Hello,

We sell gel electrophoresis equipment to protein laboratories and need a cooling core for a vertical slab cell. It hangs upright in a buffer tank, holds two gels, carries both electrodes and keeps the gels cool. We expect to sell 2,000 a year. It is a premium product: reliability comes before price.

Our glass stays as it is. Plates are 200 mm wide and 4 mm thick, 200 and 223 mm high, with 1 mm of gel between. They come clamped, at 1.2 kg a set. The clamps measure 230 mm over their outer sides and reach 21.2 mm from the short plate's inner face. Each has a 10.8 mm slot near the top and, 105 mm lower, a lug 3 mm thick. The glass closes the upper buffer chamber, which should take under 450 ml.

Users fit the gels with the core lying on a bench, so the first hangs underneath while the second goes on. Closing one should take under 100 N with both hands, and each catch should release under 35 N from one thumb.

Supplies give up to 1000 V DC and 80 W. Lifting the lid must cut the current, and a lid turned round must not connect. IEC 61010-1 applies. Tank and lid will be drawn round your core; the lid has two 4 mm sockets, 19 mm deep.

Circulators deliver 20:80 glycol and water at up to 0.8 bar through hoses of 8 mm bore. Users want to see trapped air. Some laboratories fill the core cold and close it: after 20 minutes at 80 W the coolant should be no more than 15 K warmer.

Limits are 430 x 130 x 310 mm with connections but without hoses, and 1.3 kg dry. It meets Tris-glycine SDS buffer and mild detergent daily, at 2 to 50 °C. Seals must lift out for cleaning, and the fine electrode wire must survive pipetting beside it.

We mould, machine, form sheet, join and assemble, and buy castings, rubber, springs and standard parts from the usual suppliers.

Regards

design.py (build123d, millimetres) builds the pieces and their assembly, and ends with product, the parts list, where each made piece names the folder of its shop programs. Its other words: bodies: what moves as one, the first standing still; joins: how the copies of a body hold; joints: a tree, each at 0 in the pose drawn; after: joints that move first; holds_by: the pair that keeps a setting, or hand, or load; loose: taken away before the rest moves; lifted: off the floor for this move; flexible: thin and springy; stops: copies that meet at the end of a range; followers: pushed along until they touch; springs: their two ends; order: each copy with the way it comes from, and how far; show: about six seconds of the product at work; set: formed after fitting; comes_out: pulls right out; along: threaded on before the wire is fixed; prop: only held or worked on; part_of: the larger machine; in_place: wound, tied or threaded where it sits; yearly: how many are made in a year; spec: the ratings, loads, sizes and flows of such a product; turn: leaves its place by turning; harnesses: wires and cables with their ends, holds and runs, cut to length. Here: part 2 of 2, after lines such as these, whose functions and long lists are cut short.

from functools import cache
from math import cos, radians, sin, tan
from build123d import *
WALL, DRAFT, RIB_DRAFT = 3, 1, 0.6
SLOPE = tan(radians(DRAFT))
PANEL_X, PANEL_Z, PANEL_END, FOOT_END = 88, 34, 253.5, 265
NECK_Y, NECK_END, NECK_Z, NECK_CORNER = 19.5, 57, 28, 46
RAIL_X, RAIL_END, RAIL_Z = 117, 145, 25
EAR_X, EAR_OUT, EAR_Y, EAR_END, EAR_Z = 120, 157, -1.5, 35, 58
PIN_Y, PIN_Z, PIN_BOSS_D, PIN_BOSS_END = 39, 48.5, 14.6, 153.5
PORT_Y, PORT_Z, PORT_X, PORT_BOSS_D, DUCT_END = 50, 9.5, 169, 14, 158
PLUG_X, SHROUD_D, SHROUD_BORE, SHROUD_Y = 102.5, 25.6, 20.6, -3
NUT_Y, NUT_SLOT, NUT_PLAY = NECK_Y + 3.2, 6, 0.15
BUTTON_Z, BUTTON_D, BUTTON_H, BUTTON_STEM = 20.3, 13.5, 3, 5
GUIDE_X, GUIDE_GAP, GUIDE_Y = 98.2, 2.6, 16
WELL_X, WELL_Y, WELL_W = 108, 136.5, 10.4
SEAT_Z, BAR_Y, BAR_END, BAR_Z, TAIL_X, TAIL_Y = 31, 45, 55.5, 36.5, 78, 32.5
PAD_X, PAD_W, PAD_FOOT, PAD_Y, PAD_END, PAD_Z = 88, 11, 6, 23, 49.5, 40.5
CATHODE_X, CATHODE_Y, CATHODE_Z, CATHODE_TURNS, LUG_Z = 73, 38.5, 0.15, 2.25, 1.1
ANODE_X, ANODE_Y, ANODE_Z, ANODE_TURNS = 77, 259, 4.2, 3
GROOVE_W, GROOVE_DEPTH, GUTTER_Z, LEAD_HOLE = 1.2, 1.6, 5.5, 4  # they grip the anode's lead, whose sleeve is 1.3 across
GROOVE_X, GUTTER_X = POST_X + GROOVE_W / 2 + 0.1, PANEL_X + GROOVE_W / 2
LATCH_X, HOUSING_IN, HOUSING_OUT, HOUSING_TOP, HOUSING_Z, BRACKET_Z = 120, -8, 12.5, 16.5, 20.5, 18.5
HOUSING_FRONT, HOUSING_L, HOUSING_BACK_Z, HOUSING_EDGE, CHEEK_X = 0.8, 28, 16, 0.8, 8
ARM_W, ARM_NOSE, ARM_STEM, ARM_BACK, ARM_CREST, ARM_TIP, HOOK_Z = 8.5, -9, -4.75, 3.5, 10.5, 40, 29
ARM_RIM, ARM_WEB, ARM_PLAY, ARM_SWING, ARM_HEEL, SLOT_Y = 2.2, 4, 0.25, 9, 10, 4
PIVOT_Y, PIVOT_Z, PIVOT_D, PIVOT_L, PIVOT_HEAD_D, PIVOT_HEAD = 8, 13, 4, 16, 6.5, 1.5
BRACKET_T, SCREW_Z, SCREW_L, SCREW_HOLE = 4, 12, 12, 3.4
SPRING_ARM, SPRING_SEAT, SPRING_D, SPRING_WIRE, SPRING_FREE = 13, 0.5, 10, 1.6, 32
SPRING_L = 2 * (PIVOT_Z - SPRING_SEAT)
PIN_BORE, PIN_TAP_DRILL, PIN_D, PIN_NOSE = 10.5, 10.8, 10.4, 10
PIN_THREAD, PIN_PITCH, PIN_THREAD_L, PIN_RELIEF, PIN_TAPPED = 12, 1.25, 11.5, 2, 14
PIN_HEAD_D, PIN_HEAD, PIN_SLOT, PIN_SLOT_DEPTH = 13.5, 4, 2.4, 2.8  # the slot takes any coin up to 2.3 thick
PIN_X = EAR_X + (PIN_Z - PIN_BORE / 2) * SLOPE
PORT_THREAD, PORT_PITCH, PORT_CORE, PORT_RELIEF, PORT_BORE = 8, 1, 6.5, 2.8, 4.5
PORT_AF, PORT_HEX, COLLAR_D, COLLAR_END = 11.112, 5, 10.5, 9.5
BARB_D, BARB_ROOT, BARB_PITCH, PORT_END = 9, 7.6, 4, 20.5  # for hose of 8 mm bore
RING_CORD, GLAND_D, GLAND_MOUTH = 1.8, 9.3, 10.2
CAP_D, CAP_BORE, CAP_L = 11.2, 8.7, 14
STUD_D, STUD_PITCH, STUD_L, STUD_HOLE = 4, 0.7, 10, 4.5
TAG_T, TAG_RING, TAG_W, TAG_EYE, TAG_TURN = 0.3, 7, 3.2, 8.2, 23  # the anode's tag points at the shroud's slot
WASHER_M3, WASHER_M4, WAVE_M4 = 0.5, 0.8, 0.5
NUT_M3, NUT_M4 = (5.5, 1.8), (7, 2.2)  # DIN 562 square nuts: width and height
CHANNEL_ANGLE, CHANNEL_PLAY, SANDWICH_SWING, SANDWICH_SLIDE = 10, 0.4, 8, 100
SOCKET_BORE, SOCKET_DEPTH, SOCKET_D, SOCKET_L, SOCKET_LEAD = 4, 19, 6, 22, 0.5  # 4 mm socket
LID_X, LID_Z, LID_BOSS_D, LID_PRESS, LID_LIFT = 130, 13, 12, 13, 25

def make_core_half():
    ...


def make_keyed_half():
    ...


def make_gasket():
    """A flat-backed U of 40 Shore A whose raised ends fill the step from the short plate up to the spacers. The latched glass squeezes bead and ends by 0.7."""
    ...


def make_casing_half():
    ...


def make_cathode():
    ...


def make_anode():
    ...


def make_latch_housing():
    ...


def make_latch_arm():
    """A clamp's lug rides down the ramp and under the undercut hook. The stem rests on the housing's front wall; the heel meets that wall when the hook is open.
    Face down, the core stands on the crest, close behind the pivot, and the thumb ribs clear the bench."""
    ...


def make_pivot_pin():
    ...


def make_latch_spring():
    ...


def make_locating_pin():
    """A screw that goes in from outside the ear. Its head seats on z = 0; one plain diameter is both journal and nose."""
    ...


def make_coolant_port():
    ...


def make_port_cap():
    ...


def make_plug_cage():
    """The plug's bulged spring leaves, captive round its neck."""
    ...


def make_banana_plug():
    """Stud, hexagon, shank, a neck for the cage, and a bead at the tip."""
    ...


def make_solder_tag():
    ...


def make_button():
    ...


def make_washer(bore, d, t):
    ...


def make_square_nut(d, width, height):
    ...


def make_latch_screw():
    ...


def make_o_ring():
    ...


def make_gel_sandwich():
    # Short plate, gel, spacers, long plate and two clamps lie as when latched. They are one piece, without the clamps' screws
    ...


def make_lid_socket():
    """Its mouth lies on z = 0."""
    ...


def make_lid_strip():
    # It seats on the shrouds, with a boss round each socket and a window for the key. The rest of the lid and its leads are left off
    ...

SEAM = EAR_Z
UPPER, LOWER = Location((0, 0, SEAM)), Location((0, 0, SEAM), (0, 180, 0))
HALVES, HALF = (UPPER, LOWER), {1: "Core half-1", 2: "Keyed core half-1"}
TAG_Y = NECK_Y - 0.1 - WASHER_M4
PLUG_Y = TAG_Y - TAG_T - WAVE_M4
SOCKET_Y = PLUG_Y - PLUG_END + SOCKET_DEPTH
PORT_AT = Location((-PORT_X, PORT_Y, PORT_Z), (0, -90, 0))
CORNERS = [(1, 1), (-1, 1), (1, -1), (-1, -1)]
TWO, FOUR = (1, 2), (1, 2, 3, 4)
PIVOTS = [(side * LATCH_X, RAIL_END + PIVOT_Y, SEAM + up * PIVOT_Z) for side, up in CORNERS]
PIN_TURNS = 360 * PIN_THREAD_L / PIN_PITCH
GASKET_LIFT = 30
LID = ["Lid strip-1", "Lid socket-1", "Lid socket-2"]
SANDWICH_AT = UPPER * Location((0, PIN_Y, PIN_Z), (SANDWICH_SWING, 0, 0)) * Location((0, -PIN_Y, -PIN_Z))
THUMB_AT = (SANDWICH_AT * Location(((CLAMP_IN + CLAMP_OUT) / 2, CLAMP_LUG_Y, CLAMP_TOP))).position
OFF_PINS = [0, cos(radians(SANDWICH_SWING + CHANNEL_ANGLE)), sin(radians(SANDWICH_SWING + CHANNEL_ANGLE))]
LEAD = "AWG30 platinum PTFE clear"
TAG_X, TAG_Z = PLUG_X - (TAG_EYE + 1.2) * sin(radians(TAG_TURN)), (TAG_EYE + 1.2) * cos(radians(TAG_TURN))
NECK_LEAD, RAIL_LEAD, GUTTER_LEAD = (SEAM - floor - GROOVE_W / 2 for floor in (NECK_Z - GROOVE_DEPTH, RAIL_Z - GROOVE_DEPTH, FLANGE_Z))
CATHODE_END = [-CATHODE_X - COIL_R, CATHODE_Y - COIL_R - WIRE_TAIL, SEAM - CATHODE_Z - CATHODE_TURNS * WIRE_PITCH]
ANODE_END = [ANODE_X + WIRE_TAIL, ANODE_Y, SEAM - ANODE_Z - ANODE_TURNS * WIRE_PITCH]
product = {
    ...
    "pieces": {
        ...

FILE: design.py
        "Banana plug": {"bought": "4 mm banana plug with spring cage and M4 stud", "material": "brass, gilt", "finish": "gold", "grams": 5.4,
                        "threads": [{"male": True, "d": STUD_D, "pitch": STUD_PITCH, "from": [0, 0, 0], "to": [0, 0, -STUD_L]}]},
        "Plug cage": {"bought": "4 mm banana plug with spring cage and M4 stud", "material": "beryllium copper", "finish": "gold", "grams": 0.25, "flexible": True},
        "Solder tag": {"bought": "solder tag M4", "material": "brass, tinned", "finish": "tinned", "grams": 0.1},
        "Wave washer": {"bought": "DIN137 M4", "material": "stainless steel 316"},
        "Plug washer": {"bought": "ISO7089 M4", "material": "stainless steel 316"},
        "Plug nut": {"bought": "square nut DIN 562 M4", "material": "stainless steel 316", "finish": "stainless steel", "grams": 0.7,
                     "threads": [{"male": False, "d": STUD_D, "pitch": STUD_PITCH, "from": [0, 0, 0], "to": [0, 0, NUT_M4[1]]}]},
        "Latch screw": {"bought": f"ISO7045 M3x{SCREW_L}", "material": "stainless steel 316"},
        "Latch washer": {"bought": "ISO7089 M3", "material": "stainless steel 316"},
        "Latch nut": {"bought": "square nut DIN 562 M3", "material": "stainless steel 316", "finish": "stainless steel", "grams": 0.35,
                      "threads": [{"male": False, "d": 3, "pitch": 0.5, "from": [0, 0, 0], "to": [0, 0, NUT_M3[1]]}]},
        "O-ring": {"bought": f"ORING {PORT_CORE}x{RING_CORD}", "material": "rubber EPDM"},
        "Gel sandwich": {"bought": "clamped gel sandwich, 20 cm", "prop": True, "material": "glass", "finish": "clear", "grams": 1200},
        "Lid strip": {"bought": "lid with two 4 mm sockets", "prop": True, "material": "PC", "finish": "clear", "grams": 28},
        "Lid socket": {"bought": "lid with two 4 mm sockets", "prop": True, "material": "brass, gilt", "finish": "gold", "grams": 3},
    },
    "bodies": {"core": [], **{f"latch {n}": [f"Latch arm-{n}"] for n in FOUR}, **{f"pin {n}": [f"Locating pin-{n}"] for n in FOUR},
               **{f"cap {n}": [f"Port cap-{n}"] for n in TWO}, **{f"gasket {n}": [f"Gasket-{n}"] for n in TWO},
               "sandwich": ["Gel sandwich-1"], "lid": LID},
    "joins": [[HALF[1], HALF[2], "weld"],  # on a hot plate, each half in a nest that locates it
              *[[f"Casing half-{n}", HALF[n], "snap"] for n in TWO],
              ["Red button-1", HALF[1], "glue"], ["Black button-1", HALF[2], "glue"],
              ["Cathode wire-1", "Casing half-2", "tie"], ["Anode wire-1", HALF[2], "tie"],
              *[[f"Pivot pin-{n}", f"Latch housing-{2 - n % 2}", "press"] for n in FOUR]],
    "joints": [
        *[{"name": f"latch {n}", "type": "hinge", "on": "core", "moves": f"latch {n}", "at": at, "axis": [-up, 0, 0], "range": [0, ARM_SWING], "lifted": up < 0}
          for n, at, (_, up) in zip(FOUR, PIVOTS, CORNERS)],
        *[{"name": f"pin {n}", "type": "screw", "on": "core", "moves": f"pin {n}", "at": [side * PIN_BOSS_END, PIN_Y, SEAM + up * PIN_Z], "axis": [side, 0, 0],
           "pitch": PIN_PITCH, "range": [0, PIN_TURNS], "comes_out": True} for n, (side, up) in zip(FOUR, CORNERS)],
        *[{"name": f"cap {n}", "type": "slide", "on": "core", "moves": f"cap {n}", "at": [-up * (PORT_X + COLLAR_END), PORT_Y, SEAM + up * PORT_Z], "axis": [-up, 0, 0],
           "range": [0, CAP_L], "comes_out": True, "holds_by": [f"Port cap-{n}", f"Coolant port-{n}"]} for n, up in zip(TWO, (1, -1))],
        *[{"name": f"gasket {n}", "type": "slide", "on": "core", "moves": f"gasket {n}", "at": [0, BAR_Y, SEAM + up * SEAT_Z], "axis": [0, 0, up],
           "range": [0, GASKET_LIFT], "comes_out": True, "lifted": up < 0, "holds_by": [f"Gasket-{n}", HALF[n]]} for n, up in zip(TWO, (1, -1))],
        {"name": "sandwich", "type": "turn-slide", "on": "core", "moves": "sandwich", "at": [0, PIN_Y, SEAM + PIN_Z], "axis": OFF_PINS, "about": [1, 0, 0],
         "range": {"turn": [-SANDWICH_SWING, 0], "slide": [0, SANDWICH_SLIDE]}, "loose": True, "holds_by": "hand"},
        {"name": "lid", "type": "slide", "on": "core", "moves": "lid", "at": [0, SOCKET_Y, SEAM], "axis": [0, -1, 0], "range": [-LID_PRESS, LID_LIFT], "loose": True,
         "holds_by": ["Plug cage-1", "Lid socket-1"]},
    ],
    "followers": [{"joint": f"latch {n}", "between": [f"Latch arm-{n}", "Gel sandwich-1"], "toward": -1} for n in TWO],
    "stops": [*[{"joint": f"latch {n}", "at": at, "between": [f"Latch arm-{n}", f"Latch housing-{2 - n % 2}"]} for n in FOUR for at in (0, ARM_SWING)],
              {"joint": "lid", "at": -LID_PRESS, "between": ["Lid strip-1", HALF[1]]}],
    "springs": [{"copy": f"Latch spring-{n}", "from": [f"latch {n + 2}", [x, y + SPRING_ARM, SEAM - SPRING_L / 2]], "to": [f"latch {n}", [x, y + SPRING_ARM, SEAM + SPRING_L / 2]]}
                for n, (x, y, _) in zip(TWO, PIVOTS)],
    "order": [
        {"put": [HALF[2]]},
        {"put": [HALF[1]], "from": [0, 0, 1], "travel": 70},
        *[step for n, side in zip(TWO, (1, -1)) for step in (
            {"group": f"port {n}", "steps": [{"put": [f"Coolant port-{n}"]}, {"put": [f"O-ring-{n}"], "from": [side, 0, 0], "travel": 25}]},
            {"put": [f"@port {n}"], "from": [-side, 0, 0], "travel": 30})],
        {"put": ["Anode wire-1"], "in_place": "wound"},
        {"group": "casing", "steps": [{"put": ["Casing half-2"]}, {"put": ["Cathode wire-1"], "in_place": "wound"}, {"put": ["Casing half-1"], "from": [0, 0, 1], "travel": 15}]},
        {"put": ["@casing"], "from": [0, -1, 0], "travel": 60},
        {"put": ["Plug washer-1", "Plug washer-2"], "from": [0, -1, 0], "travel": 30},
        {"put": ["Solder tag-1", "Solder tag-2"], "from": [0, -1, 0], "travel": 30},
        *[step for n, side in zip(TWO, (1, -1)) for step in (
            {"put": [f"Plug nut-{n}"], "from": [0, 0, side], "travel": 70},
            {"put": [f"Wave washer-{n}"], "from": [0, -1, 0], "travel": 30},
            {"put": [f"Banana plug-{n}", f"Plug cage-{n}"], "from": [0, -1, 0], "travel": 40})],
        {"put": ["Red button-1", "Black button-1"], "from": [0, -1, 0], "travel": 30},
        *[step for n, side in zip(TWO, (1, -1)) for step in (
            {"group": f"catch {n}", "steps": [
                {"put": [f"Latch housing-{n}"]},
                {"put": [f"Latch arm-{n}", f"Latch arm-{n + 2}"], "from": [0, 1, 0], "travel": 40},
                {"put": [f"Pivot pin-{n}", f"Pivot pin-{n + 2}"], "from": [side, 0, 0], "travel": 25},
                {"put": [f"Latch spring-{n}"], "from": [0, 1, 0], "travel": 20}]},  # squeezed past the spigots, after the pivots are in
            {"put": [f"@catch {n}"], "from": [0, 1, 0], "travel": 140},
            *[step for k, up in ((n, 1), (n + 2, -1)) for step in (
                {"put": [f"Latch nut-{k}"], "from": [0, 0, up], "travel": 60},
                {"put": [f"Latch washer-{k}"], "from": [0, 1, 0], "travel": 130},
                {"put": [f"Latch screw-{k}"], "from": [0, 1, 0], "travel": 130})],
            {"put": [f"Locating pin-{n}", f"Locating pin-{n + 2}"], "from": [side, 0, 0], "travel": 65})],
        *[{"put": [f"Port cap-{n}"], "from": [-side, 0, 0], "travel": 20} for n, side in zip(TWO, (1, -1))],
        {"put": ["Gasket-1"], "from": [0, 0, 1], "travel": 30},
        {"put": ["Gasket-2"], "from": [0, 0, -1], "travel": 30},
        {"put": ["Gel sandwich-1"], "from": OFF_PINS, "travel": FOOT_END},
        {"put": LID, "from": [0, -1, 0], "travel": LID_LIFT},
    ],
    # The leads are platinum like the electrodes, so that no other metal carries current into the buffer. Each is soldered to its tag in the dry shroud.
    "harnesses": [
        {"name": "Cathode lead", "after": "Solder tag-2",
         "ends": {"tag": {"on": "Solder tag-2", "by": "solder", "at": [TAG_EYE + 1.2 - PLUG_X, TAG_Y - TAG_T, SEAM], "out": [1, 0, 0]},
                  "wire": {"on": "Cathode wire-1", "by": "weld", "at": CATHODE_END, "out": [0, -1, 0]}},
         "runs": [{"via": ["tag", 29, [-80, TAG_Y - TAG_T, SEAM], [-75.8, NECK_Y, SEAM], [CATHODE_END[0], 24, SEAM - 0.5], "wire"], "dressed": True, "cover": "clear sleeve"}],
         "wires": [["cathode", "tag.1", "wire.1", LEAD, 0.5]]},
        {"name": "Anode lead", "after": "Solder tag-2",
         "ends": {"tag": {"on": "Solder tag-1", "by": "solder", "at": [TAG_X, TAG_Y - TAG_T, SEAM - TAG_Z], "out": [-0.3, 0, -1]},
                  "wire": {"on": "Anode wire-1", "by": "weld", "at": ANODE_END, "out": [1, 0, 0]}},
         "holds": {name: {"by": HALF[2], "at": at, "along": [0, 1, 0]} for name, at in (
             ("neck", [GROOVE_X, 34, NECK_LEAD]), ("neck end", [GROOVE_X, 52, NECK_LEAD]), ("rail", [GROOVE_X, 70, RAIL_LEAD]), ("rail end", [GROOVE_X, 140, RAIL_LEAD]),
             ("gutter", [GUTTER_X, 162, GUTTER_LEAD]), ("gutter end", [GUTTER_X, 248, GUTTER_LEAD]))},
         "runs": [{"via": ["tag", 35, [GUIDE_X, 17.8, SEAM - 14], [GUIDE_X, 17.8, SEAM - 25], [97, 18.6, SEAM - 28.6], [GROOVE_X, 22, SEAM - 29.2], [GROOVE_X, 28, NECK_LEAD - 0.7], "neck",
                           18, "neck end", 18, [GROOVE_X, NECK_END, NECK_LEAD - 0.1], [GROOVE_X, 65, RAIL_LEAD - 0.3], "rail", 70, "rail end",
                           38, [GROOVE_X, RAIL_END, RAIL_LEAD - 0.2], [94, RAIL_END + 3.5, RAIL_LEAD + 4], [GUTTER_X + 0.4, RAIL_END + 3.5, GUTTER_LEAD - 6], [GUTTER_X, RAIL_END + 9, GUTTER_LEAD - 0.4], "gutter", 86, "gutter end",
                           16, [GUTTER_X + 0.2, ANODE_Y - 2.5, GUTTER_LEAD - 0.5], [PANEL_X - 1.8, ANODE_Y + 0.5, SEAM - GUTTER_Z + 1], "wire"], "dressed": True, "cover": "clear sleeve"}],
         "wires": [["anode", "tag.1", "wire.1", LEAD, 0.5]]},
    ],
    "spec": {
        "grams": 1150, "volts": 1000, "watts": 80,
        "bar": 0.8, "range_c": [2, 50],
        "mates": [["Banana plug-1", "4 mm plug"]],
        "wetted": [*HALF.values(), "Cathode wire-1", "Anode wire-1",
                   *[f"{name}-{n}" for name in ("Gasket", "Casing half", "Coolant port", "O-ring", "Port cap", "Latch housing", "Latch spring") for n in TWO],
                   *[f"{name}-{n}" for name in ("Latch arm", "Pivot pin", "Latch screw", "Latch washer", "Latch nut") for n in FOUR]],
        "meets": ["water", "Tris-glycine SDS buffer", "ethylene glycol", "detergent"],
        "flows": [{"of": "water", "bar": 0.8, "bore": PORT_BORE,
                   "in": [2 - PORT_X - PORT_END, PORT_Y, SEAM + PORT_Z], "out": [PORT_X + PORT_END - 2, PORT_Y, SEAM - PORT_Z]}],
        "loads": [{"in": HALF[1], "bar": 0.8}, {"joint": "latch 1", "newtons": 100},  # a thumb's full force
                  {"on": "Locating pin-1", "newtons": 200, "way": [0, 0, 1], "at": [PIN_X - PIN_NOSE / 2, PIN_Y, SEAM + PIN_Z]},  # the gasket's rebound
                  {"on": "Latch arm-1", "newtons": 20, "way": [0, 0, 1], "at": [LATCH_X, RAIL_END + 1, SEAM + PIVOT_Z + HOOK_Z + 0.3]}],  # the rest of it, and a sandwich that hangs face down
        "acts": [
            {"act": "press the gasket into its groove", "joint": "gasket 1", "from": GASKET_LIFT, "to": 0, "grip": "Gasket-1", "at": [PAD_X + 3, 28, SEAM + PAD_Z], "hold": HALF[1],
             "by": [["Gasket-1", HALF[1]]], "curve": [[GASKET_LIFT, 0], [7, 0], [3, 18], [0, 35]], "source": "worked"},
            {"act": "tighten a locating pin with a coin", "joint": "pin 1", "from": 90, "to": 0, "grip": "Locating pin-1", "at": [PIN_BOSS_END + PIN_HEAD - 1, PIN_Y + PIN_HEAD_D / 2, SEAM + PIN_Z], "hold": HALF[1],
             "by": [["Locating pin-1", HALF[1]]], "curve": [[90, 5], [20, 10], [0, 500]], "source": "worked"},
            {"act": "latch a gel sandwich", "joint": "sandwich.turn", "from": 0, "to": -SANDWICH_SWING, "grip": "Gel sandwich-1", "at": [*THUMB_AT], "hold": HALF[1],
             "by": ["Latch spring-1", "Latch spring-2", *[[name, "Gel sandwich-1"] for name in ("Latch arm-1", "Latch arm-2", "Gasket-1")]],
             "curve": [[0, -11], [-2, -11], [-2.5, 28], [-6, 61], [-6.5, 72], [-7, 30], [-SANDWICH_SWING, 17]], "source": "worked"},
            {"act": "lift", "mate": "tank", "grip": HALF[1], "at": [EAR_OUT - 5, EAR_Y, SEAM + EAR_Z / 2], "by": ["weight"], "curve": [[0, 23], [FOOT_END, 23]], "source": "worked"},  # dry, with one sandwich; in use it is lifted upright by both ears
            *[{"act": f"pull off port cap {n}", "joint": f"cap {n}", "from": 0, "to": CAP_L, "grip": f"Port cap-{n}", "at": [-up * (PORT_X + COLLAR_END + 5), PORT_Y, SEAM + up * PORT_Z],
               "hold": HALF[1], "by": [[f"Port cap-{n}", f"Coolant port-{n}"]], "curve": [[0, 0], [0.5, 11], [4, 10], [5, 6], [8, 5], [9, 0], [CAP_L, 0]], "source": "worked"}
              for n, up in zip(TWO, (1, -1))],
            {"act": "hose on barb", "mate": "hose of 8 mm bore", "hold": HALF[1], "by": ["hose stretched over the barbs"], "curve": [[0, 0], [3, 20], [7, 35], [11, 40]], "source": "worked"},
            {"act": "press the lid onto the plugs", "joint": "lid", "from": SOCKET_DEPTH - LID_PRESS, "to": -LID_PRESS, "grip": "Lid strip-1", "at": [0, SHROUD_Y - WALL - LID_PRESS, SEAM], "hold": HALF[1],
             "by": [[f"Plug cage-{n}", f"Lid socket-{n}"] for n in TWO], "curve": [[SOCKET_DEPTH - LID_PRESS, 0], [0, 0], [-1, 21], [-3, 17], [-LID_PRESS, 17]], "source": "worked"},
            *[{"act": f"release latch {n}", "joint": f"latch {n}", "from": 0, "to": ARM_SWING, "grip": f"Latch arm-{n}", "at": [x, y + ARM_TIP - 5, SEAM + up * (EAR_Z - 4)], "hold": HALF[1],
               "by": [f"Latch spring-{2 - n % 2}"], "curve": [[0, 18], [ARM_SWING, 23]], "source": "worked"} for n, (x, y, _), (_, up) in zip(FOUR, PIVOTS, CORNERS)],
        ],
    },
    "show": [{"move": {"sandwich.turn": -SANDWICH_SWING}, "seconds": 1.2}, {"move": {"cap 1": CAP_L, "cap 2": CAP_L, "lid": -LID_PRESS}, "seconds": 1},
             {"move": {"cap 1": 0, "cap 2": 0, "lid": LID_LIFT}, "seconds": 0.8}, {"move": {"latch 1": ARM_SWING, "latch 2": ARM_SWING}, "seconds": 0.5},
             {"move": {"sandwich.turn": 0}, "seconds": 0.6}, {"move": {"latch 1": 0, "latch 2": 0, "sandwich.slide": SANDWICH_SLIDE}, "seconds": 1},
             {"move": {"gasket 1": GASKET_LIFT / 2}, "seconds": 0.6}, {"move": {"gasket 1": 0}, "seconds": 0.6}],
}

if __name__ == "__main__":
    gasket, casing, housing, arm, plug = make_gasket(), make_casing_half(), make_latch_housing(), make_latch_arm(), make_banana_plug()
    pin, button = make_locating_pin(), Location((PLUG_X, NECK_Y + (BUTTON_Z - BUTTON_D / 2) * SLOPE, BUTTON_Z), (90, 0, 0)) * make_button()
    screws = [Location((side * WELL_X, RAIL_END + BRACKET_T, SEAM + up * SCREW_Z), (-90, 0, 0)) for side, up in CORNERS]
    assembly = Compound(children=[
        UPPER * make_core_half(),  # Core half-1
        LOWER * make_keyed_half(),  # Keyed core half-1
        *[at * gasket for at in HALVES],  # Gasket
        *[at * casing for at in HALVES],  # Casing half
        LOWER * Location((0, CATHODE_Y, CATHODE_Z)) * make_cathode(),  # Cathode wire-1
        LOWER * Location((0, ANODE_Y, ANODE_Z)) * make_anode(),  # Anode wire-1
        *[at * Location((LATCH_X, RAIL_END, 0), (-90, 0, 0)) * housing for at in HALVES],  # Latch housing
        *[Location(at, (0, 90 - 90 * up, 0)) * arm for at, (_, up) in zip(PIVOTS, CORNERS)],  # Latch arm
        *[Location(at, (0, 90 * side, 0)) * Location((0, 0, CHEEK_X - PIVOT_L)) * make_pivot_pin() for at, (side, _) in zip(PIVOTS, CORNERS)],  # Pivot pin
        *[Location((x, y + SPRING_ARM, SEAM - SPRING_L / 2)) * make_latch_spring() for x, y, _ in PIVOTS[:2]],  # Latch spring
        *[at * Location((0, 0, WASHER_M3)) * make_latch_screw() for at in screws],  # Latch screw
        *[at * make_washer(3.2, 7, WASHER_M3) for at in screws],  # Latch washer
        *[Location((side * WELL_X, WELL_Y + WELL_W / 2, SEAM + up * SCREW_Z), (90, 0, 0)) * make_square_nut(3, *NUT_M3) for side, up in CORNERS],  # Latch nut
        *[Location((side * PIN_BOSS_END, PIN_Y, SEAM + up * PIN_Z), (0, -90 * side, 0)) * pin for side, up in CORNERS],  # Locating pin
        *[at * PORT_AT * make_coolant_port() for at in HALVES],  # Coolant port
        *[at * PORT_AT * Location((0, 0, -PORT_RELIEF / 2)) * make_o_ring() for at in HALVES],  # O-ring
        *[at * PORT_AT * Location((0, 0, COLLAR_END)) * make_port_cap() for at in HALVES],  # Port cap
        *[at * Location((PLUG_X, PLUG_Y, 0), (90, 0, 0)) * plug for at in HALVES],  # Banana plug
        *[at * Location((PLUG_X, PLUG_Y, 0), (90, 0, 0)) * make_plug_cage() for at in HALVES],  # Plug cage
        *[at * Location((PLUG_X, PLUG_Y, 0), (-90, 0, 0)) * make_washer(4.3, 9, WAVE_M4) for at in HALVES],  # Wave washer
        *[at * Location((PLUG_X, TAG_Y, 0), (90, 0, -90 - turn)) * make_solder_tag() for at, turn in zip(HALVES, (TAG_TURN, 90))],  # Solder tag
        *[at * Location((PLUG_X, TAG_Y, 0), (-90, 0, 0)) * make_washer(4.3, 9, WASHER_M4) for at in HALVES],  # Plug washer
        *[at * Location((PLUG_X, NUT_Y, 0), (-90, 0, 0)) * make_square_nut(STUD_D, *NUT_M4) for at in HALVES],  # Plug nut
        UPPER * button,  # Red button-1
        LOWER * button,  # Black button-1
        SANDWICH_AT * make_gel_sandwich(),  # Gel sandwich-1
        UPPER * Location((0, -LID_PRESS, 0)) * make_lid_strip(),  # Lid strip-1
        *[at * Location((PLUG_X, SOCKET_Y - LID_PRESS, 0), (90, 0, 0)) * make_lid_socket() for at in HALVES],  # Lid socket
    ])
